Hello,

We build greenhouse machinery and sell it from a catalogue to nurseries and horticultural colleges. We'd like to add a six-axis robot arm with a pot gripper. It takes potted plants off one belt, shows them to a grading camera and sets them on another belt. We expect to sell 1,500 a year as a mid-priced product.

The pots are thin plastic, 105 mm across the rim and 96 mm under it, with walls leaning 6°. Wet, they weigh up to 1 kg. Our aim is eight pots a minute, with the belts up to 110° apart. Some customers will fit their own tools, so the arm must carry 5 kg, gripper included, and reach 0.9 m from shoulder to wrist. It needs to turn at least 150° either way on its foot, and the gripper a full turn either way. A power cut mustn't let it sag.

It stands between two conveyors. Their frames are 240 mm apart and rise 190 mm above the mounting plate, and the shoulder must turn clear above them. The plate has four M12 threads on a 160 mm square. Tools mount to ISO 9409-1-31.5-4-M5. Our existing cabinet supplies 200 V through six servo stages, 5 A continuous each, plus 24 V. Air is 6 bar.

The houses are damp, up to 40 °C, with potting soil and irrigation spray, but no hosing down. Loose cables along the arm would catch plants. Please stay below 65 kg.

Our assembly crew is small, and tooling has to pay for itself at this volume. Growers' own fitters do routine upkeep from outside with hand tools.

Kind regards

## Design

**Standing between two belts**

The gap decides the lower half of the arm. I have 120 mm on either side of axis 1 up to a height of 190 mm, and the harness must rise through the middle of that axis, because no cable may show. A motor under the reducer would block the bore, so it has to stand beside the axis. The 750 W servo is 80 mm square and sits 80 mm off the axis. Placed sideways, its case would reach 120 mm before any wall is added, so it goes to the rear, in a box behind the round column. The base is then about 213 mm wide. It ends 214 mm up, and the turning shoulder starts above that.

A toothed belt, 1:1, joins the motor to the hollow input of a 100:1 strain wave unit with a 36 mm bore. The foot takes M12 screws on the 160 mm square.

I consider setting the shoulder forward of axis 1, as many arms do. An offset of 100 mm would carry the front of the 79 mm shoulder cheek out to 179 mm, over the belts, on every turn. I put the shoulder directly above axis 1, at 399 mm. The lower arm is 448 mm long, and the forearm is 451 mm with a 42 mm offset. Shoulder to wrist is 448 + √(451² + 42²) = 901 mm. The last three axes meet in one point, which keeps the control sums simple.

**Holding 5 kg at arm's length**

Axis 2 is the hard one. Stretched out, 5 kg at the flange, 0.98 m away, makes 48 N m. My mass estimates for the links add about 120, so the joint must hold 168 N m for as long as the program likes.

A housed 750 W servo on the axis would be simple. Behind the reducer's 32.5 mm, its 125 mm would end 108 mm out on the cable side, where the harness needs its room. I take a frameless motor inside the arm's drum instead. Its gap is 75 mm across and its stack 30 mm long. At 16 kPa of shear, which an uncooled motor can bear, it gives 2π × 0.0375² × 0.030 × 16,000 = 4.2 N m. Through 100:1 at 70 % that is 294 N m. The reducer's rating of 178 N m is the real limit, 6 % above the hold. The next size up would widen the shoulder, so I keep this one for now. The margin stays open until the links' masses are worked out. If the hold then passes 178 N m, the links must get lighter or the reducer bigger.

The hold asks 2.4 N m of the motor. I specify a winding of 0.6 N m per ampere, so it draws 4.0 A of the cabinet's 5 A.

The elbow has the same layout, smaller. It needs about 60 N m by the same kind of estimate and has 87. The shoulder brake holds 5.2 × 100 = 520 N m and the elbow brake 150.

Axis 1 carries no weight, only inertia. Turning 110° in 1.1 s peaks at 200°/s, against 288°/s available, and asks 6.3 rad/s². With roughly 13 kg m² stretched out, that is about 82 N m against 170.

Axes 4 and 5 use 100 W servos with belts and 80:1 units, for 18 and 15 N m. Axis 6 has a 50 W servo and 50:1, for 5.4 N m. Five kilograms at the flange load axis 5 with 4 N m. On axis 6, a full 5 kg may sit at most 110 mm off the axis when that axis is level. The pot, 166 mm out, makes only 1.6 N m.

**Links that are hollow and stiff**

The links must house drives and cables and keep spray out. Welded boxes would cost a small crew too many hours. Pressure die casting can't form the closed hollows, and its dies are dear for 1,500 a year. I choose A356 aluminium, gravity die cast round sand cores. That asks for draft, even walls (6 mm in most links, 10 mm in the base's round column) and 1.5 mm of stock on machined faces.

Gears lie on the left and cables on the right, so at shoulder and elbow the left cheeks carry the load alone. An open cheek would twist easily. Each gets a closed, cored box under its gear cover, about 40 mm deep on the swing and 37 mm on the lower arm.

Axes 1 to 3 have mechanical stops that spend an overrun in a cheap piece. At axis 1, a soft 18 mm steel pin bends. I estimate 165 J over 14 mm, about 12 kN on average.

**Wires through turning joints**

Sliding contacts at every joint would be costly, and loops outside would catch plants. I cross axes 1 to 5 with coils of fine-stranded wire that wind and unwind like a clock spring. At axis 1 the coil has 1.75 turns, and 170° either way adds or takes less than half a turn. At axes 1 and 4, a sleeve that turns with the next link guards the harness inside the spinning input shaft.

Axis 6 is different. A hose tied to the gripper would wind up within a turn. I put a bought rotary union with a slip ring on the tool flange. Its outer part stands still, so the hose only has to follow axis 5. This one loop stays outside, held by a bracket at each end.

**Taking a pot under its rim**

A clamp on the rim could crack it, and cups would need a clean surface. Two fingers slide in level from one side and close below the rim. Each has two stainless blades 16 mm apart with two acetal posts between them. The posts touch the wall at two heights, so the pot can't tip. Open, the posts clear 113 mm, enough for the 105 mm rim. Two 10 mm pistons on 6 mm rods shut each jaw with 2 × 50 mm² × 0.6 MPa = 60 N.

**Keeping soil out and letting the fitter in**

Eight lip seals close the turning gaps of axes 1 to 5. Covers lie on 1 mm nitrile squeezed to 0.8 mm, and small plates that are seldom opened are bedded in sealant. The encoder battery hangs on a hatch at the back of the lower arm. The belt of axis 1 is plucked and heard through a one-screw hatch in the base.

Assembly runs upward. Reducer and motor go into the base, then the swing, the lower arm with its drive already built in, the elbow, forearm, wrist and tool. The stators are shrunk into warmed castings on the bench. The harness is threaded before the covers close.

**Check against the brief**

Some changes I ask for below aren't in the model that follows yet: another clamping for the motor plate of axis 1, wider bends in the coil of axis 5, a gentler hose loop, a vent for the gripper and limits against collisions at the wrist. All hold up its release.

- Reach 0.9 m: met, 901 mm.
- Payload 5 kg: to be tested. The hand sums hold with its centre in the plane of the flange and within 110 mm of axis 6, but the 4 to 6 % in hand at the axis 2 reducer is less than my mass estimates may be out. Ratings are to be confirmed with the suppliers.
- Eight pots a minute: my planned moves add up to 6.3 s, or 9.5 a minute. To be tested.
- Turn on the foot: met, 170° either way.
- Gripper turn: met, 400° either way, except with the wrist tilted far, where the fingers can strike the forearm or the hose.
- No sag: met at axes 2 and 3. The brakes in the wrist servos are to be checked against their data sheets.
- Gap and frame height: met, 213 mm wide and 214 mm high.
- Foot and tool face: met, with four 13.5 mm holes on the 160 mm square, and four M5 threads on a 31.5 mm circle with a 40 mm boss and a 20 mm recess.
- Cabinet: met for the hold, 4.0 A. The short peaks when the arm accelerates are to be tested. At 24 V the brakes and the encoder board draw up to 2.4 A. Can your supply give that?
- Mass under 65 kg: about 55 kg, estimated. To be weighed.
- Spray, soil and thin pots: to be tested.
- 40 °C: not shown. How warm the shoulder motor gets in its closed drum during a long hold has to be worked out.
- No loose cables: met from the base to the wrist, missed at the wrist itself, where the hose loop stays outside. Would you accept it, or pay for a hollow wrist that hides it?
- Upkeep from outside: met for the battery. The belt check has only 59 mm of room beside a conveyor frame and is to be tested. Missed for work on the belts of axes 1 and 4. The motor plate of axis 1 is screwed from below, so tightening its belt means lifting the arm off its mounting plate. Nobody should shift 55 kg for that, so the plate needs another way of clamping, worked from the rear of the base and still to be designed, as the motor bars the way to its present screws. Replacing either belt also means freeing or unplugging a harness. Could your own service staff take on that job?
- Cost, tooling and assembly hours: not costed. Quotes for dies and parts, and a timed trial build, are needed first.

The weak spots are mostly flexing lines. The hose loop bends to a radius of about 25 mm at worst, where 44 is usual, so it is a wear part. It still needs a wider path, or lines made for that bend. A burst would let the jaws drop the pot, so a piloted check valve in a block under the gripper's ports keeps them shut. It does so with the air off too, so the jaws must be opened before the air is shut off for work on them. In case the air fails first, the valve needs a vent worked by hand. The coil of axis 5 bends to about 11 mm where 14 is usual, and all the coils need a life test. Axis 5's carries 200 V through a damp wrist, so its bends must be widened to 14 mm. How has to be worked out, since the hose passes the wrist's cover with under 2 mm to spare. Near the ends of axis 5 the union can touch the fork or an air tube, so programs must avoid those poses. The controller has to bar them, and those where the fingers strike, by limits still to be worked out. After an overrun at full speed, the castings' stop faces need inspection. Axis 3 must not run backward with the elbow lid off, since the lid carries its rear stop. That could crush a fitter's hand, and so could the forearm short of any stop, so a label on the lid tells the fitter to lock off the power before opening it.

design.py (build123d, millimetres) builds the pieces and their assembly, and ends with product, the parts list, where each made piece names the folder of its shop programs. Its other words: bodies: what moves as one, the first standing still; joins: how the copies of a body hold; joints: a tree, each at 0 in the pose drawn; stops: copies that meet at the end of a range; couples: gears, screws, belts and cables; order: each copy with the way it comes from, and how far; show: about six seconds of the product at work; stands: false if it is held, hung or bolted down; mounted: what a wall, door or bench holds; yearly: how many are made in a year; spec: the ratings, loads, sizes and flows of such a product; drives: what moves each axis; tools: tool points with their payload; harnesses: wires and cables with their ends, holds and runs, cut to length. Part 1 of 6:

FILE: design.py
"""Six-axis arm, 0.9 m reach and 5 kg payload, with a pot gripper. Gears lie on the left (+y), cables on the right (-y)."""

import math
from collections import namedtuple
from contextlib import contextmanager
from functools import cache

from build123d import *


# ---- Axes
SHOULDER_HEIGHT = 399
ARM_LENGTH = 448
ELBOW_OFFSET = 42
FOREARM_LENGTH = 451
FLANGE_REACH = 82
SHOULDER_ANGLE = 4
ELBOW_ANGLE = 38
WRIST_ANGLE = 90 - SHOULDER_ANGLE - ELBOW_ANGLE
TRAVEL = {1: (-170, 170), 2: (-100, 130), 3: (-200, 70), 4: (-270, 270), 5: (-130, 130), 6: (-400, 400)}
OVERRUN = 1  # the stops of axes 1 to 3 are touched about so far past the controller's limits

# ---- Castings and sheet
WALL = 6
BASE_WALL = 10
COVER_WALL, SHOULDER_COVER_WALL = 3.5, 4
COVER_SEAT = 4  # under a cover screw's head
OPEN_END = -5  # in place of an end wall
STOCK = 1.5  # on machined faces
DRAFT = 1.5
BOSS_R = 6
PAD_DRAFT = 8
CREASE_R = 4
LEAD_IN = 0.5
SEAM = 0.5  # between a cover's end and its link
GASKET_T = 1
GASKET_GAP = 0.8  # soft nitrile, 40 Shore A, squeezed by a fifth
FOAM_T, FOAM_GAP = 4, 2.5  # the strip at a cover's open end, squeezed 25 to 38 %
FOAM_FOOT = 1  # its two feet reach past the gasket's ends, and are squeezed so much on the link's rim
THIN_SHEET, BRACKET_SHEET, HATCH_SHEET, THICK_SHEET, PLATE_SHEET = 1.21, 1.9, 3.04, 4.76, 6.35
PITCH = {2.5: 0.45, 3: 0.5, 4: 0.7, 5: 0.8, 6: 1, 8: 1.25, 7: 0.75, 10: 1, 12: 1, 16: 1.5}  # the last four are fine threads
CLEARANCE = {2.5: 2.9, 3: 3.4, 4: 4.5, 5: 5.5, 6: 6.6, 12: 13.5}
SPOT = {3: 6.5, 4: 8, 5: 10}
SLIP = 0.02  # a pilot's clearance, taken off the shaft
BOND = 0.04  # play of a glued seat
PRESS = 0.01  # a bearing on its shaft, k5
PIN_PRESS = 0.02  # a stop pin's hole is reamed so much under size
SHRINK = 0.1  # a stator in its link, which is warmed to 140 C for it; 60 K of warm-up leave 0.04 and over 80 N m of grip
FLOAT = 0.5  # end play of a floating bearing's outer ring
DOWEL_SLOT = 1  # a dowel beside a pilot or another dowel enters a slot that is so much longer than wide
DOWEL_DEPTH = 5  # of the dowel that clocks a reducer's output, in either piece
MARK_WIDTH, MARK_LENGTH = 2.5, 12  # with an axis at zero, one gauge enters the slots of both its links

BASE_TOP = 214
BASE_R_LOW, BASE_R_TOP = 100, 107
FOOT_SIDE, FOOT_HEIGHT, FOOT_BOLT_SQUARE = 210, 18, 160
FOOT_TAIL, FOOT_TAIL_WIDTH = -134, 132
BOLT_SEATS = [(9.5, 13), (13, 9)]  # two flats run so far in from a floor bolt, in x and y: a circle of 26 for an ISO 7089 M12 washer
BOLT_SEAT_R = 5
BOX_REAR = -170
BOX_ROWS = [(-174, -58, 58, 11, 201, 2, 2, 9, 9), (-60, -62, 62, 8, 204, 2, 2, 9, 9)]  # x, y0, y1, z0, z1, crowns, corner radii
BELT_HATCH_AT, BELT_HATCH_SIDE, BELT_HATCH_WASHER = (-122, 61, 158), 56, (5.3, 15, 1)
BELT_WINDOWS = [(-21, -6, -21, 21), (6, 21, -21, 21)]  # the belt of axis 1 is plucked and heard through them
BOX_RIB_AT, BOX_RIB = (-84, 67, 159), (12, 62)
BONDING_SCREW, BASE_PLUG = (-115, -45, 200.5), (-114, -29, 201)  # for the cell's earth strap; the port of the leak test

# ---- Swing; from axis 2
SWING_BOTTOM = BASE_TOP + 1 - SHOULDER_HEIGHT
SWING_LIP = SWING_BOTTOM + 10
SWING_SLOT = [(-170, -135, 20), (0, -321, -200), (170, -135, 20), (170, 150, 30), (-170, 150, 30)]  # the room between the cheeks
SWING_CHEEK_R = 79
SWING_SIDE_ROWS = [(0, -3), (30, -2.2), (56, 0), (78, 4.5), (98, 13), (120, 27)]  # y, and how far the side outline has drawn in there
SWING_FACE_ROWS = [(-190, 106, 106, 106), (-165, 114, 108, 109), (-140, 121, 111, 111), (-100, 136, 130, 113), (-50, 165, 165, 116),
                   (0, 190, 190, 117), (45, 200, 200, 114), (90, 200, 200, 107)]  # z, and the half axes to front, rear and side
CHEEK_RIGHT = -56  # inner faces of both cable housings
SWING_CHEEK_LEFT = 61
SWING_RIM_RIGHT, SWING_RIM_LEFT = -76, 84
SWING_COVER_END = -128
GAUGE_PAD_AT, GAUGE_PAD, GAUGE_HOLE, GAUGE_SCREW_SPAN = (0, 110, -162), (36, 14), 8, 23
SWING_PLUG = (-27, 104, -169)  # drains the swing
COVER_PAD_AT, COVER_PAD, COVER_PAD_HOLES = (0, -110.5, -160), (42, 20), (22, 6, 3)  # on the cable cover's foot; span, diameter and depth of its blind holes
Spine = namedtuple("Spine", "axis r rear front end cheek top wall well")  # a closed box under a gear cover, from the link's body up round the reducer's output
SWING_SPINE = Spine(0, 54, -42, 39, SWING_COVER_END, SWING_CHEEK_LEFT, 101, 8, 84)
SPINE_R, SPINE_PRINT = 8, 18

# ---- Lower arm; from axis 2
DRUM_R = 77
DRUM_END = -55
COLUMN_X = -21  # the column stands behind the line of the axes
ARM_SIDE_ROWS = [(0, -7, 0), (28, -5.3, 0), (56, 0, 0), (80, 7, 2.5), (110, 20, 11)]  # y, draw-in, and how much of it the rear edge gives back
ARM_FACE_ROWS = [(-70, 150, 150, 47.5), (60, 150, 150, 48), (165, 150, 150, 49.5), (192, 150, 150, 55), (216, 150, 150, 72), (245, 165, 165, 90), (280, 200, 200, 102),
                 (330, 260, 260, 106), (420, 300, 300, 106), (470, 300, 300, 104), (525, 300, 300, 99)]
ARM_CHEEK_LEFT = 57
ARM_RIM_RIGHT, ARM_RIM_LEFT = -66, 78
ARM_COVER_END = 272
ARM_HOUSING_END = 206
ARM_SPINE = Spine(ARM_LENGTH, 45, -32, 16, ARM_COVER_END, ARM_CHEEK_LEFT, 94, 7, 68)
SADDLE_Z, SADDLE_R, SADDLE_SLOPES = 287, 25, (-25, 60)  # the top of the column; its slopes face the elbow housing at the ends of its travel

# ---- Elbow housing and extender; from axis 3
ELBOW_ROWS = [(-66, -47, 47, -9, 22, 0.3, 1, 6, 8), (-63, -51, 51, -22, 38, 0.6, 2, 8, 14), (-56, -53, 53, -36, 56, 0.9, 3, 9, 20), (-45, -54, 54, -50, 75, 1.2, 3, 9, 25),
              (-25, -54.5, 54.5, -63, 94, 1.5, 3, 9, 28), (5, -54.5, 54.5, -68, 104, 1.5, 3, 9, 28), (60, -54.5, 54.5, -57, 110, 1.5, 4, 9, 28),
              (150, -54.5, 54.5, -39, 117, 1.5, 4, 9, 27), (225, -57, 57, -26, 120, 2, 4, 9, 26), (292, -61, 61, -17, 110, 3, 5, 9, 18)]
EXTENDER_REAR, EXTENDER_FRONT = 228, 288
LID_HEIGHT, LID_SLOPE, LID_END = 78, 6, 212  # the lid's parting above axis 3, its slope, its end along the slope
LID_SCREWS = [(-24, 39, -0.4), (18, 43, 0), (112, 43, 0), (200, 43, 0)]  # x, y, and how far the scallop leans forward
LID_RIBS, LID_RIB = [(96, 0, 2), (112, 0, 2)], (8, 110)  # across the lid, behind the place that meets the rear buffer
LID_FOOT_AT, LID_FOOT = (104, 50), (32, 30, 7)  # the ribs end in a block on either side, over a shelf of the housing
LID_SEAT, LID_DOWELS = (89, 103, 46.5), [(96, -41), (96, 41)]  # from x to x and within y, the shelves rise through the gasket and carry the lid
LID_LABEL = (165, 60, 40, 0.2)  # its middle along the lid, length, width and thickness
FLOOR_RIB_X, FLOOR_RIB_TOP = (175, 187), -15  # across the housing, behind the place that meets the front buffer
ELBOW_PAD_AT, ELBOW_PAD = (140, 52, -25), (26, 16)  # a seat for the zeroing gauge, with its thread plugged

# ---- Wrist fork; from the wrist centre
FORK_REAR = EXTENDER_FRONT + 1 - FOREARM_LENGTH
FORK_ROWS = [(-166, -61, 61, -60, 64, 3, 5, 9, 13), (-120, -68, 68, -57, 60, 7, 5, 9, 11), (-70, -72, 72, -53, 55, 9, 5, 9, 9), (-10, -72, 72, -49, 49, 8, 4, 9, 9),
             (12, -71.5, 71.5, -46.5, 46.5, 7, 4, 9, 9), (28, -69, 69, -39, 39, 5, 4, 9, 9), (39, -65, 65, -28, 28, 3, 4, 8, 8), (45, -60, 60, -16, 16, 1.2, 3, 6, 6),
             (47, -56, 56, -8, 8, 0.4, 1.5, 3.5, 3.5)]
FORK_RIM = 46
FORK_GAP = 33
FORK_COVER_END = FORK_REAR + 7
WRIST_COVER_SCREWS = [(-147, 48, 0), (-84, 46, 0), (21, 36, 0.5)]  # x, z, and how far the scallop leans forward
FORK_THREADS = [(-74, side * 39.5, 52.5) for side in (1, -1)]  # for the user's fittings
CROTCH_NOSE, CROTCH_ROOT = (-62, 17), (-75, 30)  # x and z of the crotch's two breaks

# ---- Wrist body; from the wrist centre
WRIST_SIDE = 30.5
WRIST_FRONT = 54
WRIST_ROWS = [(-54, -27, 27, -23, 23, 0.5, 1, 8, 8), (-49, -30, 30, -28, 28, 0.5, 1, 8, 8), (-30, -31.5, 31.5, -32, 32, 0.5, 1, 7, 7), (0, -32, 32, -35, 35, 0.5, 1, 5, 5),
              (28, -31.8, 31.8, -34, 34, 0.8, 1.5, 8, 8), (44, -31.5, 31.5, -32.5, 32.5, 5, 6, 18, 18), (57, -31.5, 31.5, -31.5, 31.5, 11, 11, 27, 27)]

# ---- Bought drive parts
Reducer = namedtuple("Reducer", "od flange pcd screw body depth face bore shaft output output_pcd output_count output_screw input input_pcd input_screw")
REDUCER_32 = Reducer(147, 11, 132, 5, 115, 32.5, 25, 36, 44, 97, 72, 12, 5, 54, 45, 4)
REDUCER_25 = Reducer(115, 9, 102, 4, 90, 27.5, 21, 29, 35, 76, 57, 12, 4, 42, 35.5, 3)
REDUCER_20 = Reducer(95, 8, 84, 3, 74, 25.5, 19, 21, 26, 62, 46, 8, 4, 34, 27.5, 3)
FLANGE_SCREWS, INPUT_SCREWS = 12, 6
INPUT_END = 7  # how far the input shaft stands behind a reducer's body
PILOT = 2  # how deep an output sits in its link
RUN = 0.4  # between a unit's fixed and turning parts
Servo = namedtuple("Servo", "side length flange pilot pcd screw screws shaft shaft_length key sockets")  # length: with brake and encoder; sockets: behind the flange
SERVO_750 = Servo(80, 125, 8, 70, 90, 6, 4, 19, 31, 6, 88)
SERVO_100 = Servo(40, 100, 5, 30, 46, 4, 2, 8, 20, 3, 72)
SERVO_50 = Servo(40, 86, 5, 30, 46, 4, 2, 8, 16, 3, 33)
SERVO_PILOT, SERVO_CAP = 2.5, 18
Pulley = namedtuple("Pulley", "teeth pitch groove land belt rim hub recess")  # recess: how deep a reducer's input sits in the ring pulley
PULLEY_1 = Pulley(40, 5, 2.16, 0.57, 15, 1, 0, 5.5)  # HTD 5M
PULLEY_4 = Pulley(42, 3, 1.28, 0.38, 9, 1, 5, 1.5)  # HTD 3M
PULLEY_5 = Pulley(24, 3, 1.28, 0.38, 6, 1, 0, 0)
BELT_SPAN = {1: 80, 4: 45, 5: 90}
TENSION, BASE_SLACK, WRIST_SLACK = 1, 8, 2  # a motor plate's slots: its way back to tighten the belt, and forward to fit it
Drive = namedtuple("Drive", "reducer seat clock stator stack winding air rotor shield_pcd shield_angle brake brake_length brake_pcd brake_screw brake_bore key bracket")
DRIVE_2 = Drive(REDUCER_32, 49, 105, 100, 30, 6.5, 75, 62, 112, 45, 76, 32, 66, 4, 10, 3, 47)
DRIVE_3 = Drive(REDUCER_25, 46, 25, 85, 13, 5.5, 63, 51, 97, 0, 56, 29, 48, 3, 8, 2, 40)
STATOR_SLOTS = 24
STATOR_RIM = 2  # the shoulder under a stator
STATOR_KEY = (4, 10)  # DIN 6885, half in the stack and half in the link
SHIELD_T, SHIELD_SPIGOT = 6, 1.5
SHIELD_NOTCH = (50, 26, 5)  # the harness passes the shoulder's end shield here: floor from the axis, width and corner radius
ROTOR_BEARING = (12, 24, 6)  # 6901
BEARING_SEAT = -8.5
WRIST_BEARING = (40, 52, 7)
ENCODER_D, ENCODER_H, ENCODER_BORE, ENCODER_PCD = 34, 13, 6, 41
ENCODER_HUB, ENCODER_LIFT = (1, 10), 2.5  # the hub's ends and the body's underside, from the brake's back
TETHER = (25, 33, 1.2, 1.4)  # the leaf that keeps the body from turning: bore, outside, and its faces from the brake's back
LEAD_ANGLE, BRAKE_LEAD_ANGLE, ENCODER_LEAD_ANGLE = -55, 50, 70
STANDOFF_LENGTH, STANDOFF_STUD, STANDOFF_SPAN = 35, 5, 38
EARTH_ANGLE, LEAD_HEIGHT, RING_T = -112, 18, 0.8
SCREW_HEADS = {"ISO4762": {2.5: (4.5, 2.5, 2), 3: (5.5, 3, 2.5), 4: (7, 4, 3), 5: (8.5, 5, 4), 6: (10, 6, 5), 8: (13, 8, 6)}, "ISO7380": {3: (5.7, 1.65, 2), 4: (7.6, 2.2, 2.5), 5: (9.5, 2.75, 3)}}
MOTOR_PLUG, PHASE_PLUG, BRAKE_PLUG, ENCODER_PLUG, SIGNAL_PLUG = "Micro-Fit 2x3", "Micro-Fit 2x2", "Micro-Fit 2", "JST GH 6", "JST GH 8"
PLUGS = {MOTOR_PLUG: (10.1, 7.1, 6.2), PHASE_PLUG: (7.1, 7.1, 6.2), BRAKE_PLUG: (4.1, 7.1, 6.2), ENCODER_PLUG: (9, 4.4, 3.2), SIGNAL_PLUG: (11.5, 4.4, 3.2)}  # their sockets' mouths
SOCKET_TAIL = 15
SEAL_STRETCH, SEAL_LIP = 1.2, 0.8  # a free lip seal is so much tighter than its seat, and so much higher than its gap

# ---- Inside the base
SEAT_1 = BASE_TOP + 1 + PILOT - REDUCER_32.face
SEAL_1 = (191, 200, 7)
PLATE_1_TOP = 138.5
POST_R, POST_ANGLES = 68, (95, 130, -130, -95)
BOTTOM_OPENING = [(0, 0, 84), (-103, 32, 10), (-103, -32, 10)]  # slid forward in its slots, motor 1 drops through it with its plate
BOTTOM_LAND, BOTTOM_RECESS = 13.5, 6.5
BOTTOM_SCREWS = [(x, side * y) for x, y in ((79, 45), (0, 91), (-64, 70), (-118, 40)) for side in (1, -1)]
REAR_SCREWS = [(y, z) for y in (-50, 50) for z in (24, 79, 133, 188)]
REAR_PLATE, REAR_OPENING = (-56, 56, 15, 197), (-44, 44, 27, 186)
AIR_PORTS = {f"air {n}": (y, 172) for n, y in enumerate((-30, -10, 10, 30), 1)}  # the last two are spare, and plugged
REAR_PORTS = {"power": (0, 76), "signal": (-26, 143), "user": (26, 143), "brakes": (0, 143), **AIR_PORTS}
PORT_HOLES = {"signal": 16.2, "user": 16.2, "brakes": 7.2, **dict.fromkeys(AIR_PORTS, 12.2)}
POWER_SOCKET, POWER_CUT_OUT, POWER_SOCKET_SCREWS = (43, 93), (35, 60), (16, 41.5)  # heavy-duty housing, size 10 B
FOOT_DOWELS = [(55, -94), (55, 94)]
STOP_1_R, STOP_1_SEAT = 85, 166
BASE_PIN, SWING_PIN = (18, 97, 50), (14, 50, 39)  # a stop pin's diameter, its length, and how much of that is seated
BASE_PIN_TIP, STOP_SLOT = (14, 17), (84.5, 10, 11)  # the pin bends in a cored slot of the deck: radius, half width, and degrees each way
EARTH_SCREW, BASE_TIE = (-66, -49), (-66, 49)
EARTH_BAR_AT, EARTH_BAR, EARTH_BAR_SPAN, EARTH_WAYS, EARTH_PITCH = (-32, 76), (9, 84, 6.5), 74, 9, 7

# ---- Inside the swing
SWING_PLATE = SWING_BOTTOM + PILOT + 9
FLOOR_COVER_D, FLOOR_COVER_PCD, FLOOR_COVER_SEAT = 100, 90, -128
HOUSING_WALL = CHEEK_RIGHT - 5.5
SWING_HOUSING_SCREWS = [(-40, -143), (40, -143), (-48, -162), (48, -162)]
SWING_HOUSING_DOWELS = [(-80, -152), (80, -152)]
SWING_TIE = (-7, -66, -112)
SWING_EARTH = (38, SWING_RIM_RIGHT, -88)
STOP_2_R, STOP_2_SEAT, SHOULDER_PIN = 95, 50, (20, 60, 50)
STOP_2_WEB_Y, STOP_2_WEB_Z = -9, (88, 110)  # it joins the pin's boss to the front wall, so that the core has no feather edge there
SHOULDER_BUSH, BUSH_STRETCH = (SHOULDER_PIN[0], 30, 10), 0.6  # a crush sleeve on the lower arm's pin, tight even when damp and warm, meets a lug on either edge of the cheek
STOP_LUG, STOP_LUG_HEELS = [(99, -2.5, 4), (79, -2.5, 4)], [[(64, -44, 4), (99, -12, 4)], [(99, -40, 4)]]  # the rear lug overhangs the cheek
STOP_LUG_ROWS = [(STOP_2_SEAT, 0), (64, 0), (82, 26)]  # y, and how far a lug has drawn in there
SPIGOT_2, SPIGOT_3, SEAL_LAND = 142, 118, -50
SLEEVE_1 = (22, 34, 212, 42)  # bore, outside, length under the collar, span of its two screws
SLEEVE_1_MOUTH, SLEEVE_1_TIE = (2, -138, -92), (-14.5, 0, -147)  # the notch at the end of its bore: floor from the axis, and ends; the flat for the coil's tie
COLLAR_T = 3

# ---- Inside the lower arm
ARM_HOUSING_SCREWS = [(-41, 237), (0, 237), (-41, 288), (-6, 287)]
ARM_HOUSING_DOWELS = [(-46, 262), (7, 262)]
ARM_TIE = (-14, ARM_RIM_RIGHT, 312)
HATCH_SEAT, HATCH_Z, HATCH_WIDTH = -58.5, (148, 290), 72
HATCH_WINDOW, HATCH_FOAM, HATCH_REBATE = (-27, 27, 160, 278), (4.5, 3), 2  # the plate lies on metal, and squeezes a foam ring by a third in a rebate
HATCH_SCREWS = [(y, z) for y in (-30, 30) for z in (155, 283)]
BOARD_AT, BOARD_SIZE = (4, 0, 236), (76, 48, 1.6)
BOARD_HOLES = [(-33, -11), (-33, 11), (25, -11), (25, 11)]
COLUMN_TIE = (4, -12, 183)
BUFFER, BUFFER_ALONG, BUFFER_SPAN, BUFFER_WEB = (20, 30, 9), (-20, 41), 14, 2  # the stops of axis 3, and their places on the saddle's slopes
BUFFER_SINK, BUFFER_BULGE, BUFFER_RUN_OUT = 3, 2, 18  # each lies in a cast recess, which leaves room round it and drains down the slope
BUFFER_BEAM, BUFFER_THREAD = (34, 12), 7  # under a recess the saddle is a beam from wall to wall
BATTERY_Z, BATTERY_EARS, BATTERY_SIZE = 222, 66, (32, 56, 16)

# ---- Inside the forearm and wrist
ELBOW_RELIEF = 142
SEAT_4 = EXTENDER_FRONT - REDUCER_20.flange - 3
SEAL_4 = (REDUCER_20.od, 102, EXTENDER_FRONT + 1 - SEAT_4)
EXTENDER_SCREWS = [(y, ELBOW_OFFSET + z) for y in (-48, 48) for z in (-46, 46)]  # each is free when the fork's underside is turned toward it
EXTENDER_DOWELS = [(-47, ELBOW_OFFSET), (47, ELBOW_OFFSET)]
EXTENDER_GRIP = 30
HOUSING_MOUTH, MOUTH_R = (-37, 37, -10, 110), 13
O_RING, O_RING_GROOVE = (122, 2), (4, 2.7, 1.5)  # the groove's middle from the mouth, its width and its depth
SLEEVE_4 = (17.25, 19.05, 208, 29)  # tube 3/4 inch x 0.9: bore, outside, length behind its flange, span of the flange's screws
SLEEVE_4_MOUTH, SLEEVE_4_HOLE, SLEEVE_4_WELD = (2, -188, -142), 19.5, 1.5  # its notch: the floor from the axis, and the ends; the fork's bore; the tube's end past the flange
SPOOL_D, SPOOL_WALL, SPOOL_HUB, SPOOL_SPIGOT = 88, 3, (24, 33), (17, 16)  # diameters and lengths
SPOOL_DRAFT, SPOOL_SCREW = 0.6, (0, SLEEVE_4[1] / 2, 9)
SPOOL_TIE, SPOOL_WINDOW, TIE_EYES = 24, (26, 9, 95, 140), (4.5, 14)  # the tie's radius; radius, half width and ends of the window that the harness leaves by; a tie's holes and their span
GUARD_X, GUARD_FOOT, GUARD_SCREWS, GUARD_TIE = 56.5, 28, [(69, -41), (69, 41)], (11, -26)  # the screws on the lid's parting; the tie from axis 4
GUARD_ARMS, GUARD_EYE = (35.5, 46.5), (80, -41)  # motor 4's leads are tied through the eye, clear of the spool
GUARD_EDGE, GUARD_TOP = [(10, GUARD_ARMS[1]), (4, 42), (-28, 42), (-48, 22), (-48, -14), (-35, -27), (-4, -27), (17, -GUARD_ARMS[1])], 24  # up and to the right, from axis 4
WRIST_PLATE_HOLES = [(u, v) for u in (-29, 29) for v in (-11, 11)]
ELBOW_TIE, ELBOW_PLUG = (42, -33), (224, 0, 17)  # from the lid's parting
FORK_WALL = FORK_REAR + 15
FORK_TIE, CHEEK_TIE = (-124, 29, 1), (-56, -FORK_RIM, -28)
SEAT_5, UNIT_5_OD, UNIT_5_PCD, UNIT_5_BODY, UNIT_5_OUTPUT, UNIT_5_OUTPUT_PCD = 40, 75, 69, 62, 38, 30
UNIT_5_BACK = 15
SEAL_5 = (53, 59, 5)
SMALL_DOWEL = (3, 8)
AXLE_SEAT, AXLE_FLANGE, AXLE_PILOT, AXLE_PCD, AXLE_BORE = -42, UNIT_5_OD, UNIT_5_BODY - 2, UNIT_5_PCD, 34
WRIST_ROOM, WRIST_ROOM_END, WRIST_BEARING_SEAT, WRIST_SCREW_SEAT = 43, -49.5, -24, 23.5
CROTCH_SCREW_Z, CROTCH_PLATE_Z, CROTCH_PLATE_WIDTH = 38, 45, 2 * FORK_GAP - 2
WRIST_HATCH_AT, WRIST_HATCH, WRIST_WINDOW, WRIST_HATCH_SPAN = (-3, 0, -31), (50, 34), (28, 22), 40
UNIT_6_OD, UNIT_6_PILOT, UNIT_6_FACE, UNIT_6_REAR = 63, 48, 71, 38
UNIT_6_SCREWS = [(y, z) for y in (-10, 10) for z in (-26, 26)]
UNIT_6_SCREW_SEAT = 66.5
FITTING_HEIGHT, FITTING_REACH, FITTING_TAIL = 10, 17, 16
PLUG_NUT, PLUG_SHELL, PLUG_TIP = (21, 14), (26, 28), 17  # diameters and tops of the tool plug's ring and shell, and the diameter of its boot's end
BOOT_BEND, BOOT_R = 35, 28  # the boot leans forward into the conduit
USER_SOCKET = (-131, 0, 59)
AIR_ELBOWS, AIR_ELBOW_TURN = [(-114, -19, 57), (-114, 19, 57)], -30  # turned toward the hose bracket

# ---- Tool flange: ISO 9409-1-31.5-4-M5
FLANGE_BOSS, FLANGE_RECESS, FLANGE_PCD, FLANGE_DOWEL = 40, 20, 31.5, 5
FLANGE_T = FLANGE_REACH - UNIT_6_FACE
FLANGE_PILOT, FLANGE_SCREW_R, FLANGE_MARK_ANGLE = 14, 14.7, 67.5

# ---- Swivel on the tool flange, and the ends of the hose's loop; z up from the flange's face
SWIVEL_D, SWIVEL_HUB, SWIVEL_BOTTOM, SWIVEL_PILOT = 62, 44, -21, 4
SWIVEL_COLLAR = (47, 8, FLANGE_T - 1)  # diameter and ends of the thrust collar that carries the stator; seals, passages and rings are left out
SWIVEL_SEATS, SWIVEL_PCD, SWIVEL_ANGLES = {5: -13.5, 3: -16}, 53, (-76, -42, 42, 76)  # of its screws, by their size; four hold the gripper's plate
STATOR_Z, STATOR_R, STATOR_FACE, STATOR_EAR = (1, 11.5), 26.5, -32, 4.5  # it passes between the fork's cheeks
STATOR_PORTS, STATOR_LEAD = [(-5, 4.5), (5, 4.5)], (0, 4.5)  # x and z on its right face
TORQUE_PIN, TORQUE_PIN_PLAY = (4, 26.5, 4.5), 0.2  # diameter, radius and height; it keeps the stator from turning
HOSE_D, BUNDLE_D = 13, 8.4  # room for the three lines, in their conduit and bare
HOSE_ARM_Y, HOSE_ARM_WIDTH = -82, 16  # it leads the lines over the fork's cheek, and up inside the circle that the gripper sweeps
HOSE_ARM_Z, HOSE_ARM_RISE, HOSE_ARM_DEPTH = 21, 18, 12  # its flag rises forward from this height
HOSE_ARM_BEND, HOSE_ARM_SPLAY = 48, 45  # so far along the flag, its tip is bent outward
HOSE_ARM_TIES = (-52, 33, 16)  # y on its root, along its flag, and along its tip
HOSE_BRACKET_FOOT, HOSE_BRACKET_WIDTH = (-14, 6), 12  # from its screw in the fork's right user thread
HOSE_BRACKET_LEAN, HOSE_BRACKET_LEG = 45, 51
HOSE_BRACKET_BEND, HOSE_BRACKET_DROOP, HOSE_BRACKET_TIE = 14, 18, 10  # so far beside the leg, its tip is bent down; the tie along the tip
TIE_NOTCH, TIE_END = (5, 2), 6  # a tie's notch in a strip's edge, long and deep; the strip ends so far past the tie

# ---- Gripper; z up from the flange's face
GRIPPER_X, GRIPPER_WIDTH, GRIPPER_Z, GRIPPER_BEVEL = (87, 113), 36, (-3.5, 23), 3
GRIPPER_SCREWS = [(100, -11), (100, 11)]  # into its underside, and the sensor's into its top
PLATE_EDGE = [(3.5, 27.5, 5), (42, 23, 10), (105, 16, 8)]  # the left half of the forked plate, as circles
PLATE_SLOT = (12, 92, 3)  # half width, end and corner radius of the slot in which the air lines lie
PORT_Y, PORT_Z, PORT_BLOCK, PORT_PLAY, UNION_LENGTH = 6.5, -7.5, 9, 0.2, 14  # the ports of swivel and gripper face each other in that slot
GRIPPER_PORT_X = 82
CHECK_VALVE = (72, -24)  # the rear and the underside of its block, which hangs under the gripper's ports and clears the air lines
SENSOR_SIZE, SENSOR_SEAT = (15, 34, 3), 1.5  # the jaws' two switches share a housing on its top
GRIPPER_FLUTES = (0, 11)  # heights of the grooves in its front and back
JAW_Y, JAW_STROKE = (GRIPPER_WIDTH / 2, 26), 16  # open, the posts clear a circle of 113
JAW_RODS, JAW_ROD, JAW_PISTON = [(93.5, 16.5), (106.5, 5.5)], (6, 26), (10, 4)  # x and z; diameters and lengths. Two pistons shut a jaw with 60 N at 6 bar
HOLDER_X, HOLDER_WIDTH, HOLDER_Z = (90, 114), 18, (3, 19)
HOLDER_SCREWS, HOLDER_DOWELS = [(102, 7), (102, 15)], [(94, 11), (110, 11)]  # x and z, into the jaw
BLADE_SCREWS = [(94, 36), (110, 36)]
POT_X, POT_R = 166, 45  # the circle inside the posts with the jaws shut
POT_GRIP = 3.5  # the jaws meet a 10.5 cm pot, 96 under its rim, so far before their stops
ROLLER_D, ROLLER_ANGLES = 10, (130, 69)
POST_FOOT = (12.5, 4)  # it meets the pot's 6 degree wall together with the post's top
BLADE_TIP = (214, 47)

# ---- Cable brackets
Tee = namedtuple("Tee", "sheet foot width height neck stem bar holes screw")
TIE_HOLES, TIE_STEM = [(8, -6), (8, 6)], 8
TIE_BRACKET = Tee(BRACKET_SHEET, 13, 22, 24, 10, TIE_STEM, 6, TIE_HOLES, 4)
TIE_MOUNT_HEIGHT, TIE_MOUNT_SEAT = 6, 1.5
LEAD_TIE, LEAD_HOLES = 40.5, [(6, -3.5), (6, 3.5)]  # behind the flange of motor 6, on the threads for its cable clamp
LEAD_BRACKET = Tee(THIN_SHEET, 9.5, 14, 19, 14, 6, 0, LEAD_HOLES, 3)
LEAD_FLAG_LEAN, LEAD_FLAG_LENGTH, LEAD_FLAG_TIE = 55, 15, 14
COIL_BRACKET = TIE_BRACKET._replace(height=85, neck=71)
TONGUE_ROOT, TONGUE_SKEW, TONGUE_ANGLE, TONGUE_LENGTH = 26, 45, 12, 22
EAR, BRIDGE = 5, (-10, -4)  # the bridge lies nearer the axis than its standoffs, so that the harness passes between them
BEND_R = 2
PARTING = {"XP": ("Micro-Fit 2x6", (12, 0, 90)), "XS": ("DF11 2x10", (4, 0, 78)), "XA1": ("fitting", (-8, 0, 89)), "XA2": ("fitting", (-17, 0, 82))}  # from axis 3


# ---------------------------------------------------------------- Outlines, lofts and features

FRONT, REAR, LEFT, RIGHT, UP, DOWN = (Vector(v) for v in ((1, 0, 0), (-1, 0, 0), (0, 1, 0), (0, -1, 0), (0, 0, 1), (0, 0, -1)))
FAR = 700


def side_plane(y):
    """Its coordinates are x and z."""
    return Plane.XZ.offset(-y)


def facing(way, point):
    return Plane(point, x_dir=LEFT if abs(way.X) > 0.9 else FRONT - way * way.X, z_dir=way)


def at_x(x, points):
    return [Vector(x, y, z) for y, z in points]


def at_y(y, points):
    return [Vector(x, y, z) for x, z in points]


def at_z(z, points):
    return [Vector(x, y, z) for x, y in points]


def polar(radius, angle):
    return radius * math.cos(math.radians(angle)), radius * math.sin(math.radians(angle))


def bolt_circle(diameter, count, start=0):
    return [polar(diameter / 2, start + 360 * k / count) for k in range(count)]


def corners(u, v, centre=(0, 0)):
    return [(centre[0] + a * u, centre[1] + b * v) for a, b in ((1, 1), (-1, 1), (-1, -1), (1, -1))]


def hull(plane, circles, inset=0):
    """Arcs and their tangents round circles (u, v, radius), anticlockwise; a negative radius is hollow."""
    circles = [(Vector(u, v), r - inset) for u, v, r in circles]
    normals = []
    for (a, ra), (b, rb) in zip(circles, circles[1:] + circles[:1]):
        normals.append(math.degrees(math.atan2((b - a).Y, (b - a).X) - math.acos((ra - rb) / (b - a).length)))
    edges = []
    for k, (centre, r) in enumerate(circles):
        start, end = normals[k - 1], normals[k]
        sweep = (end - start) % 360 if r > 0 else -((start - end) % 360)
        arc = [centre + Vector(polar(r, start + sweep * part)) for part in (0, 0.5, 1)]
        following, radius = circles[(k + 1) % len(circles)]
        edges += [Edge.make_three_point_arc(*arc), Edge.make_line(arc[2], following + Vector(polar(radius, end)))]
    return plane * Wire(edges)


def rounded_box(plane, u0, u1, v0, v1, radius):
    return hull(plane, [(u, v, radius) for u, v in corners((u1 - u0) / 2 - radius, (v1 - v0) / 2 - radius, ((u0 + u1) / 2, (v0 + v1) / 2))])


def grown_box(plane, sides, radius, by):
    u0, u1, v0, v1 = sides
    return rounded_box(plane, u0 - by, u1 + by, v0 - by, v1 + by, radius + by)


def centred_box(plane, width, length, radius):
    return rounded_box(plane, -width / 2, width / 2, -length / 2, length / 2, radius)


def crowned(plane, u0, u1, v0, v1, side_crown, top_crown, low_r, high_r):
    """A box section of four crowned sides and four round corners."""
    a, b = (u1 - u0) / 2, (v1 - v0) / 2
    side_r, top_r = (b * b + side_crown**2) / (2 * side_crown), (a * a + top_crown**2) / (2 * top_crown)
    side, top = Vector(a - side_r, 0), Vector(0, b - top_r)
    span = top - side
    quarters = []
    for su, sv, r in ((1, 1, high_r), (-1, 1, high_r), (-1, -1, low_r), (1, -1, low_r)):
        along = ((side_r - r) ** 2 - (top_r - r) ** 2 + span.length**2) / (2 * span.length)
        centre = side + span.normalized() * along + Vector(-span.Y, span.X).normalized() * math.sqrt((side_r - r) ** 2 - along**2)
        first, last = (centre - side).normalized(), (centre - top).normalized()
        arc = [centre + way * r for way in (first, (first + last).normalized(), last)]
        quarters.append([Vector(su * p.X, sv * p.Y) for p in arc[:: su * sv]])
    edges = []
    for k, middle in enumerate(((0, b), (-a, 0), (0, -b), (a, 0))):
        edges += [Edge.make_three_point_arc(*quarters[k]), Edge.make_three_point_arc(quarters[k][2], middle, quarters[(k + 1) % 4][0])]
    return plane * (Pos((u0 + u1) / 2, (v0 + v1) / 2) * Wire(edges))


def even(rows, count, measured):
    """Rows at even steps on curves that never overshoot the given ones; the measured columns count toward a step."""
    steps = [math.hypot(b[0] - a[0], max(abs(b[k] - a[k]) for k in measured)) for a, b in zip(rows, rows[1:])]
    rates = [[(v - u) / h for u, v in zip(a, b)] for a, b, h in zip(rows, rows[1:], steps)]
    slopes = [rates[0], *([2 * p * q / (p + q) if p * q > 0 else 0 for p, q in zip(a, b)] for a, b in zip(rates, rates[1:])), rates[-1]]
    out = []
    for i in range(count):
        s, k = i * sum(steps) / (count - 1), 0
        while k < len(steps) - 1 and s > steps[k]:
            s, k = s - steps[k], k + 1
        t, h = s / steps[k], steps[k]
        out.append([(1 + 2 * t) * (1 - t) ** 2 * a + t * (1 - t) ** 2 * h * p + t * t * (3 - 2 * t) * b + t * t * (t - 1) * h * q
                    for a, b, p, q in zip(rows[k], rows[k + 1], slopes[k], slopes[k + 1])])
    return out


def limb(rows, wall=0, count=20):
    """A smooth body along x through crowned sections; with a wall, the room inside it."""
    rows = even(rows, count, (1, 2, 3, 4))
    sections = []
    for k, (x, *edges, side_crown, top_crown, low_r, high_r) in enumerate(rows):
        a, b = rows[max(k - 1, 0)], rows[min(k + 1, count - 1)]
        edges = [e + (-1) ** i * wall * math.hypot(1, (b[i + 1] - a[i + 1]) / (b[0] - a[0])) for i, e in enumerate(edges)]
        sections.append(crowned(Plane.YZ.offset(x), *edges, side_crown, top_crown, max(low_r - wall, 3), max(high_r - wall, 3)))
    return Solid.make_loft(sections)


def barrel(rows, x, wall, count):
    """A smooth body along z through egg-shaped sections: it gives a link its crowned side faces."""
    rows = even(rows, count, (3,))
    sections = []
    for k, (z, front, rear, side) in enumerate(rows):
        a, b = rows[max(k - 1, 0)], rows[min(k + 1, count - 1)]
        side -= wall * math.hypot(1, (b[3] - a[3]) / (b[0] - a[0]))
        points = [(x + u * ((front + rear) / 2 - wall + u * (front - rear) / 2), v * side, z) for u, v in bolt_circle(2, 16, 180)]
        sections.append(Wire([Edge.make_spline([Vector(p) for p in points], periodic=True, parameters=list(range(17)))]))
    return Solid.make_loft(sections)


def mirrored_rows(rows):
    return [(-y, *rest) for y, *rest in rows[:0:-1]] + rows


def block(x=(-FAR, FAR), y=(-FAR, FAR), z=(-FAR, FAR)):
    (x0, x1), (y0, y1), (z0, z1) = sorted(x), sorted(y), sorted(z)
    return Solid.make_box(x1 - x0, y1 - y0, z1 - z0, Plane((x0, y0, z0)))


def prism(outline, way):
    return Solid.extrude(Face(outline), way)


def rod(point, way, diameter, length, draft=0):
    plane = facing(way, point)
    if draft:
        return Solid.make_cone(diameter / 2, diameter / 2 + length * math.tan(math.radians(draft)), length, plane)
    return Solid.make_cylinder(diameter / 2, length, plane)


def pad(plane, width, length, radius, depth, draft=PAD_DRAFT):
    """A cast pad with its top on the plane; it widens toward its root."""
    ends = ((0, 0), (depth, depth * math.tan(math.radians(draft))))
    return Solid.make_loft([centred_box(plane.offset(-h), width + 2 * d, length + 2 * d, radius + d) for h, d in ends], ruled=True)


def rods(points, way, diameter, length, draft=0):
    return [rod(p, way, diameter, length, draft) for p in points]


def spun(profile, plane=Plane.XY, blend=0):
    """A profile of (radius, height) turned about the plane's normal; blend rounds its corners off the axis."""
    face = Face(Wire.make_polygon([(r, 0, h) for r, h in profile]))
    if blend:
        face = face.fillet_2d(blend, [v for v in face.vertices() if v.X > 0.01])
    return plane * Solid.revolve(face, 360, Axis.Z)


def join(*solids):
    add(list(solids), clean=False)


gathered = []


def cut(*solids):
    if gathered:
        gathered[-1].extend(solids)
    elif solids:
        add(list(solids), clean=False, mode=Mode.SUBTRACT)


@contextmanager
def one_cut():
    """The features within are taken out together, which is much quicker on a lofted skin."""
    gathered.append([])
    try:
        yield
    finally:
        solids = gathered.pop()
    cut(*solids)


def keep(solid):
    add(solid, clean=False, mode=Mode.INTERSECT)


def faced(way, point, outline=None, height=FAR):
    """A milled face through the point: all above it goes, within the outline if there is one."""
    cut(prism(outline or Wire.make_circle(FAR, facing(way, point)), way * height))


def bored(way, point, diameter, depth, fit=True, lead_in=True):
    """A round pocket from the point down; a fit is H7 and has a lead-in."""
    r = diameter / 2
    mouth = [(r, -LEAD_IN), (r + LEAD_IN, 0)] if fit and lead_in else [(r, 0)]
    cut(spun([(0, -depth), (r, -depth), *mouth, (0, 0)], facing(way, point)))


def relieved(way, point, spigot, diameter, height):
    """A ring face through the point, which leaves a spigot standing."""
    cut(spun([(spigot / 2, 0), (diameter / 2, 0), (diameter / 2, height), (spigot / 2, height)], facing(way, point)))


def drilled(way, points, diameter, depth):
    r = diameter / 2
    cut(*[spun([(0, 0), (0, -depth - 0.36 * r), (r, -depth), (r, 0)], facing(way, p)) for p in points])


def reamed(way, points, diameter, depth):
    """H7, for a dowel."""
    r, pilot = diameter / 2, round(diameter - 0.2, 1) / 2
    profile = [(0, 0), (0, -depth - 1 - 0.36 * pilot), (pilot, -depth - 1), (pilot, -depth), (r, -depth), (r, 0)]
    cut(*[spun(profile, facing(way, p)) for p in points])


def slotted(way, point, line, width, depth):
    """Between two centres on a line through the point."""
    plane = Plane(point, x_dir=line, z_dir=way)
    cut(prism(hull(plane, [(side * line.length / 2, 0, width / 2) for side in (1, -1)]), -way * depth))


def dowelled(way, points, diameter, depth):
    """A hole and a slot that points at it, for a pair of dowels."""
    hole, slot = points
    reamed(way, [hole], diameter, depth)
    slotted(way, slot, (slot - hole).normalized() * DOWEL_SLOT, diameter + SLIP, depth)


def clocked(way, plane, offset, places, diameter, depth):
    """A slot that points at the plane's origin, for the dowel beside a pilot."""
    centre, slot = on(plane, offset, [(0, 0), *places])
    slotted(way, slot, (slot - centre).normalized() * DOWEL_SLOT, diameter + SLIP, depth)


def pinned(way, points, pin):
    """The seat of a stop pin."""
    diameter, _, depth = pin
    reamed(way, points, diameter - PIN_PRESS, depth + 0.5)


def tapped(way, points, size, depth):
    r, core, hole = size / 2, round(size - PITCH[size], 1) / 2, depth + 2 * PITCH[size]
    profile = [(0, 0), (0, -hole - 0.36 * core), (core, -hole), (core, -depth), (r, -depth), (r, 0)]
    cut(*[spun(profile, facing(way, p)) for p in points])


def counterbored(way, seats, diameter, height):
    cut(*rods(seats, way, diameter, height))


def grooved(way, point, line, width, depth):
    """An O-ring's groove along a closed line, in the face through the point."""
    cut(Solid.extrude(Face(line.offset_2d(width / 2), [line.offset_2d(-width / 2)]), -way * depth))


def zero_mark(way, start, along, height=4):
    """A gauge slot; its floor runs from the start out of the piece."""
    r = MARK_WIDTH / 2
    faced(way, start, hull(Plane(start, x_dir=along, z_dir=way), [(r, 0, r), (MARK_LENGTH - r, 0, r)]), height)


# ---------------------------------------------------------------- Skins: the outer bodies that castings and covers are cut from

LID_PLANE = Plane(Pos(0, 0, LID_HEIGHT) * Rot(0, -LID_SLOPE, 0))


@cache
def base_skin():
    half = FOOT_SIDE / 2
    profile = [(0, -10), (2 * half, -10), (2 * half, FOOT_HEIGHT - 4), (BASE_R_LOW, FOOT_HEIGHT + 3), (BASE_R_TOP, BASE_TOP + 10), (0, BASE_TOP + 10)]
    plan = Solid.make_loft([crowned(Plane.XY.offset(z), -side, side, -side, side, 4, 1, 16, 16) for z, side in ((-STOCK, half), (BASE_TOP + STOCK, half + 7))], ruled=True)
    plan += prism(crowned(Plane.XY.offset(-STOCK), FOOT_TAIL, 0, -FOOT_TAIL_WIDTH / 2, FOOT_TAIL_WIDTH / 2, 2, 1, 16, 16), UP * 2 * FOOT_HEIGHT)
    return (spun(profile, Plane.XY.rotated((0, 0, 170)), 3) & plan).fuse(limb(BOX_ROWS, count=2) & block(x=(BOX_REAR - STOCK, 0))).solid()


def creased(sides, faces, wall):
    """What both lofts hold, with the crease between them rounded."""
    body = (sides & faces).solid()
    if wall:
        return body
    level = body.edges().filter_by(lambda edge: edge.bounding_box().size.Z < 0.01)
    return body.fillet(CREASE_R, [edge for face in body.faces().group_by(lambda f: len(f.edges()))[-1] for edge in face.edges()
                                  if edge not in level and edge.bounding_box().size.Y + abs(edge.center().Y) > 1])


def swing_outline(y, inset, wall=0):
    """The cheek's round top, its waist, and the flare into the swing's floor."""
    front, rear = 103 - 1.35 * inset, -110 + 1.35 * inset
    circles = [(0, 0.5 * inset, SWING_CHEEK_R - inset), (rear, -98, -35), (rear - 60, -172, 20), (rear - 60, -210, 20),
               (front + 60, -210, 20), (front + 60, -172, 20), (front, -98, -35)]
    return hull(side_plane(y), circles, wall)


@cache
def swing_skin(wall=0):
    sides = Solid.make_loft([swing_outline(*row, wall) for row in mirrored_rows(SWING_SIDE_ROWS)])
    return creased(sides, barrel(SWING_FACE_ROWS, 0, wall, 12), wall)


def arm_outline(y, inset, back, wall=0):
    """From inside the drum up the front of the column, round the elbow and down the back."""
    circles = [(-3 - 0.7 * back, 4, 63), (56, 108, -40), (106, 205 + back, -90), (21, 362, 52), (7, ARM_LENGTH, 64), (-4 - 0.5 * back, ARM_LENGTH, 64),
               (-156 - back, 300, -100), (-155 - back, 100, -100)]
    return hull(side_plane(y), circles, inset + wall)


@cache
def arm_skin(wall=0):
    sides = Solid.make_loft([arm_outline(*row, wall) for row in mirrored_rows(ARM_SIDE_ROWS)])
    return creased(sides, barrel(ARM_FACE_ROWS, COLUMN_X, wall, 36), wall)


@cache
def elbow_skin(wall=0):
    return limb(ELBOW_ROWS[2:] if wall else ELBOW_ROWS, wall, 30)


@cache
def fork_skin(wall=0):
    return limb(FORK_ROWS[:-2] if wall else FORK_ROWS, wall, 26)

@cache
def wrist_skin():
    return limb(WRIST_ROWS, count=14)


# ---------------------------------------------------------------- Places of the drives and brackets in their links

def drive_plane(drive, z=0):
    """On the reducer's seat, z toward its output, x toward the cable bracket."""
    u, v = polar(1, drive.clock)
    return Plane((0, drive.seat, z), x_dir=(u, 0, v), z_dir=LEFT)


def on(plane, height, points):
    return [plane.from_local_coords((u, v, height)) for u, v in points]


def stack_top(drive):
    return -drive.reducer.depth - 1.5 - drive.winding


def hub_face(drive):
    return stack_top(drive) - drive.stack - drive.winding - 2


def shield_holes(drive):
    return bolt_circle(drive.shield_pcd, 4, drive.shield_angle)


def output_holes(reducer):
    return bolt_circle(reducer.output_pcd, reducer.output_count, 180 / reducer.output_count)


def output_dowel(reducer):
    return [(0, reducer.output_pcd / 2)]


def sleeve_holes(sleeve):
    return bolt_circle(sleeve[3], 2)


def servo_holes(servo):
    return bolt_circle(servo.pcd, servo.screws, 45)


def stop_face(limit, side):
    """Of a lug of the swing, on the cheek: x runs out from axis 2, and y toward the bush."""
    angle = limit + side * (OVERRUN + math.degrees(math.asin(SHOULDER_BUSH[1] / 2 / STOP_2_R)))
    return Plane((0, SWING_CHEEK_LEFT, 0), x_dir=UP.rotate(Axis.Y, angle), z_dir=RIGHT * side)


def saddle_slope(angle, along):
    return Plane(Pos(COLUMN_X, 0, SADDLE_Z) * Rot(0, angle, 0) * Pos(along, 0, SADDLE_R))


def crotch():
    """The room in which the elbow housing swings."""
    rear, front = (saddle_slope(angle, math.copysign(140, angle)).from_local_coords((0, 0, 20)) for angle in SADDLE_SLOPES)
    return [(rear.X, rear.Z, 20), (COLUMN_X, SADDLE_Z, -SADDLE_R), (front.X, front.Z, 20), (130, 560, 20), (-130, 560, 20)]


UNIT_1 = Plane.XY.offset(SEAT_1)
UNIT_4 = Plane((SEAT_4, 0, ELBOW_OFFSET), x_dir=UP, z_dir=FRONT)
UNIT_5 = Plane((0, SEAT_5, 0), x_dir=REAR, z_dir=LEFT)
MOTOR_1 = Plane((-BELT_SPAN[1], 0, PLATE_1_TOP - PLATE_SHEET), x_dir=FRONT, z_dir=UP)
MOTOR_4 = Plane((EXTENDER_REAR - THICK_SHEET, 0, ELBOW_OFFSET + BELT_SPAN[4]), x_dir=RIGHT, z_dir=FRONT)
MOTOR_5 = Plane((-BELT_SPAN[5], FORK_RIM, 0), x_dir=UP, z_dir=LEFT)
MOTOR_6 = Plane((UNIT_6_REAR, 0, 0), x_dir=RIGHT, z_dir=FRONT)
BOARD_PLANE = Plane(BOARD_AT, x_dir=UP, z_dir=REAR)
STOP_FACES = [stop_face(limit, side) for limit, side in zip(TRAVEL[2], (-1, 1))]
BUFFER_SEATS, BUFFER_HOLES = [saddle_slope(*place).offset(-BUFFER_SINK) for place in zip(SADDLE_SLOPES, BUFFER_ALONG)], bolt_circle(BUFFER_SPAN, 2, 90)
BELT_HATCH_SEAT, GAUGE_SEAT, WRIST_HATCH_SEAT = facing(LEFT, BELT_HATCH_AT), facing(LEFT, GAUGE_PAD_AT), facing(DOWN, WRIST_HATCH_AT)
WRIST_DOWEL = [polar(UNIT_5_OUTPUT_PCD / 2, 22.5)]
BASE_STOP, SWING_STOP, SHOULDER_STOP = at_z(STOP_1_SEAT, [(STOP_1_R, 0)]), at_z(SWING_BOTTOM, [(-STOP_1_R, 0)]), at_y(STOP_2_SEAT, [(0, STOP_2_R)])
EARTH_BAR_HOLES = bolt_circle(EARTH_BAR_SPAN, 2, 90)
REAR_TAPS = corners(*POWER_SOCKET_SCREWS, REAR_PORTS["power"]) + [(EARTH_BAR_AT[0], EARTH_BAR_AT[1] + v) for _, v in EARTH_BAR_HOLES]
BATTERY_SCREWS = [(0, BATTERY_Z + side * BATTERY_EARS / 2) for side in (1, -1)]
CROTCH_SCREWS = at_x(CROTCH_ROOT[0], [(0, CROTCH_SCREW_Z), (0, -CROTCH_SCREW_Z)])
ROLLERS = [(POT_X + x, y) for x, y in (polar(POT_R + ROLLER_D / 2, angle) for angle in ROLLER_ANGLES)]
SOCKET_PINS, SIGNAL_PINS = bolt_circle(5.5, 7, 90) + [(0, 0)], bolt_circle(6, 9, 90) + bolt_circle(2.2, 3, 90)
TONGUE_LINE = Rot(0, 0, 180 + TONGUE_SKEW)
TONGUE = Plane(TONGUE_LINE * Pos(TONGUE_ROOT, 0) * Rot(0, -TONGUE_ANGLE, 0))
LEAD_FLAG = Pos(0, LEAD_BRACKET.height) * Rot(0, 0, 90 + LEAD_FLAG_LEAN)  # in the plane of the lead bracket's stem
POSTS = [polar(POST_R, angle) for angle in POST_ANGLES]
TIES = {  # a tie bracket's foot lies along x, its stem stands along z
    "swing": Plane(SWING_TIE, x_dir=REAR, z_dir=RIGHT),
    "column": Plane(COLUMN_TIE, x_dir=LEFT, z_dir=REAR),
    "arm": Plane(ARM_TIE, x_dir=REAR, z_dir=RIGHT),
    "elbow": Plane(LID_PLANE.from_local_coords((*ELBOW_TIE, BRACKET_SHEET)), x_dir=RIGHT, z_dir=-LID_PLANE.z_dir),
    "fork": Plane(FORK_TIE, x_dir=UP, z_dir=RIGHT),
}
COIL_SEAT = Plane((-15, 58, MOTOR_1.origin.Z), x_dir=RIGHT, z_dir=DOWN)
GUARD_PLANE = Plane((GUARD_X, 0, ELBOW_OFFSET), x_dir=UP, z_dir=FRONT)
GUARD_CORNER = LID_HEIGHT - ELBOW_OFFSET + GUARD_X * math.tan(math.radians(LID_SLOPE)) + BRACKET_SHEET / math.cos(math.radians(LID_SLOPE))
GUARD_SEATS = [GUARD_PLANE.to_local_coords(p) for p in on(LID_PLANE, BRACKET_SHEET, [*GUARD_SCREWS, GUARD_EYE])]


# ---------------------------------------------------------------- Covers and their gaskets

Cover = namedtuple("Cover", "skin rim ends size screws end_walls wall", defaults=[COVER_WALL])  # rim: the link's face; screws: (point on the rim, way to the nearest edge)


def lid_skin(wall=0):
    return LID_PLANE.location.inverse() * elbow_skin(wall)


def cover_end(point, along, way):
    """The end of a cover leans away from its link by the draft."""
    return Plane(Vector(point) + along * SEAM, z_dir=along - way * math.tan(math.radians(DRAFT)))


@cache
def covers():
    def pairs(outline, levels):
        """Screws on both sides of an outline at each height."""
        crossings = [outline.intersect(Plane.XY.offset(z)).sort_by(Axis.X)[k].center() for z in levels for k in (0, -1)]
        return [(Vector(*map(round, p)), outline.tangent_at(p).cross(RIGHT)) for p in crossings]

    def row(y, places, outward):
        return [(p, outward) for p in at_y(y, places)]

    def side_cover(skin, y, end, screws):
        out, wall = LEFT if y > 0 else RIGHT, SHOULDER_COVER_WALL if skin is swing_skin else COVER_WALL
        if y > 0:  # the link's spine passes under a gear cover's open end
            return Cover(skin, facing(out, (0, y, 0)), [cover_end(Vector(end) + UP * (FOAM_GAP - SEAM), UP, out)], 4, screws, [OPEN_END], wall)
        return Cover(skin, facing(out, (0, y, 0)), [cover_end(end, UP, out)], 4, screws, [wall], wall)

    def wrist_cover(out):
        y = out.Y * FORK_RIM
        screws = [(Vector(x, y, side * z), Vector(lean, 0, side).normalized()) for x, z, lean in WRIST_COVER_SCREWS for side in (1, -1)]
        ends = [cover_end((FORK_COVER_END, y, 0), FRONT, out), cover_end((FORK_ROWS[-1][0], y, 0), REAR, out)]
        return Cover(fork_skin, facing(out, (0, y, 0)), ends, 3, screws, [COVER_WALL, 8])

    lid = [(Vector(x, side * y, 0), Vector(lean, side, 0).normalized()) for x, y, lean in LID_SCREWS for side in (-1, 1)]
    return {
        "Shoulder cable cover": side_cover(swing_skin, SWING_RIM_RIGHT, (0, CHEEK_RIGHT, SWING_LIP), [
            *row(SWING_RIM_RIGHT, [(0, 69)], UP), *pairs(swing_outline(SWING_RIM_RIGHT, 4.5, 7), (45, -33, -106)), *row(SWING_RIM_RIGHT, [(-69, -166), (70, -166)], DOWN)]),
        "Shoulder gear cover": side_cover(swing_skin, SWING_RIM_LEFT, (0, SWING_RIM_LEFT, SWING_COVER_END), [
            *row(SWING_RIM_LEFT, [(0, 68)], UP), *pairs(swing_outline(SWING_RIM_LEFT, 7, 7), (45, -33, -106))]),
        "Elbow cable cover": side_cover(arm_skin, ARM_RIM_RIGHT, (0, ARM_RIM_RIGHT, ARM_HOUSING_END + 7), [
            *pairs(arm_outline(ARM_RIM_RIGHT, 3, 1.5, 7), (452, 373, 303)), *row(ARM_RIM_RIGHT, [(-46, 222), (-20, 222), (6, 222)], DOWN)]),
        "Elbow gear cover": side_cover(arm_skin, ARM_RIM_LEFT, (0, ARM_RIM_LEFT, ARM_COVER_END), pairs(arm_outline(ARM_RIM_LEFT, 7, 2.5, 7), (478, 420, 360, 290))),
        "Elbow lid": Cover(lid_skin, Plane.XY, [cover_end((LID_END + SEAM - FOAM_GAP, 0, 0), REAR, UP)], 4, lid, [OPEN_END]),  # motor 4 passes under its open end
        "Wrist cable cover": wrist_cover(RIGHT),
        "Wrist belt cover": wrist_cover(LEFT),
    }


def beyond(plane, offset=0):
    return plane * block(z=(offset, FAR))


def behind(plane, offset=0):
    return plane * block((-2 * FAR, 2 * FAR), (-2 * FAR, 2 * FAR), (-2 * FAR, offset))


def lug(point, way, outward, radius):
    """A round boss or scallop that runs out into the side wall, and widens along its way."""
    plane = Plane(point, x_dir=outward, z_dir=way)
    ends = ((0, radius), (way.length, radius + way.length * math.tan(math.radians(DRAFT))))
    return Solid.make_loft([hull(plane.offset(h), [(0, 0, r), (22, 0, r)]) for h, r in ends], ruled=True)


def lid_feet(way, z, depth):
    return [pad(facing(way, (LID_FOOT_AT[0], side * LID_FOOT_AT[1], z)), *LID_FOOT, depth, DRAFT) for side in (1, -1)]


def cover_holes(name):
    return [point for point, _ in covers()[name].screws]
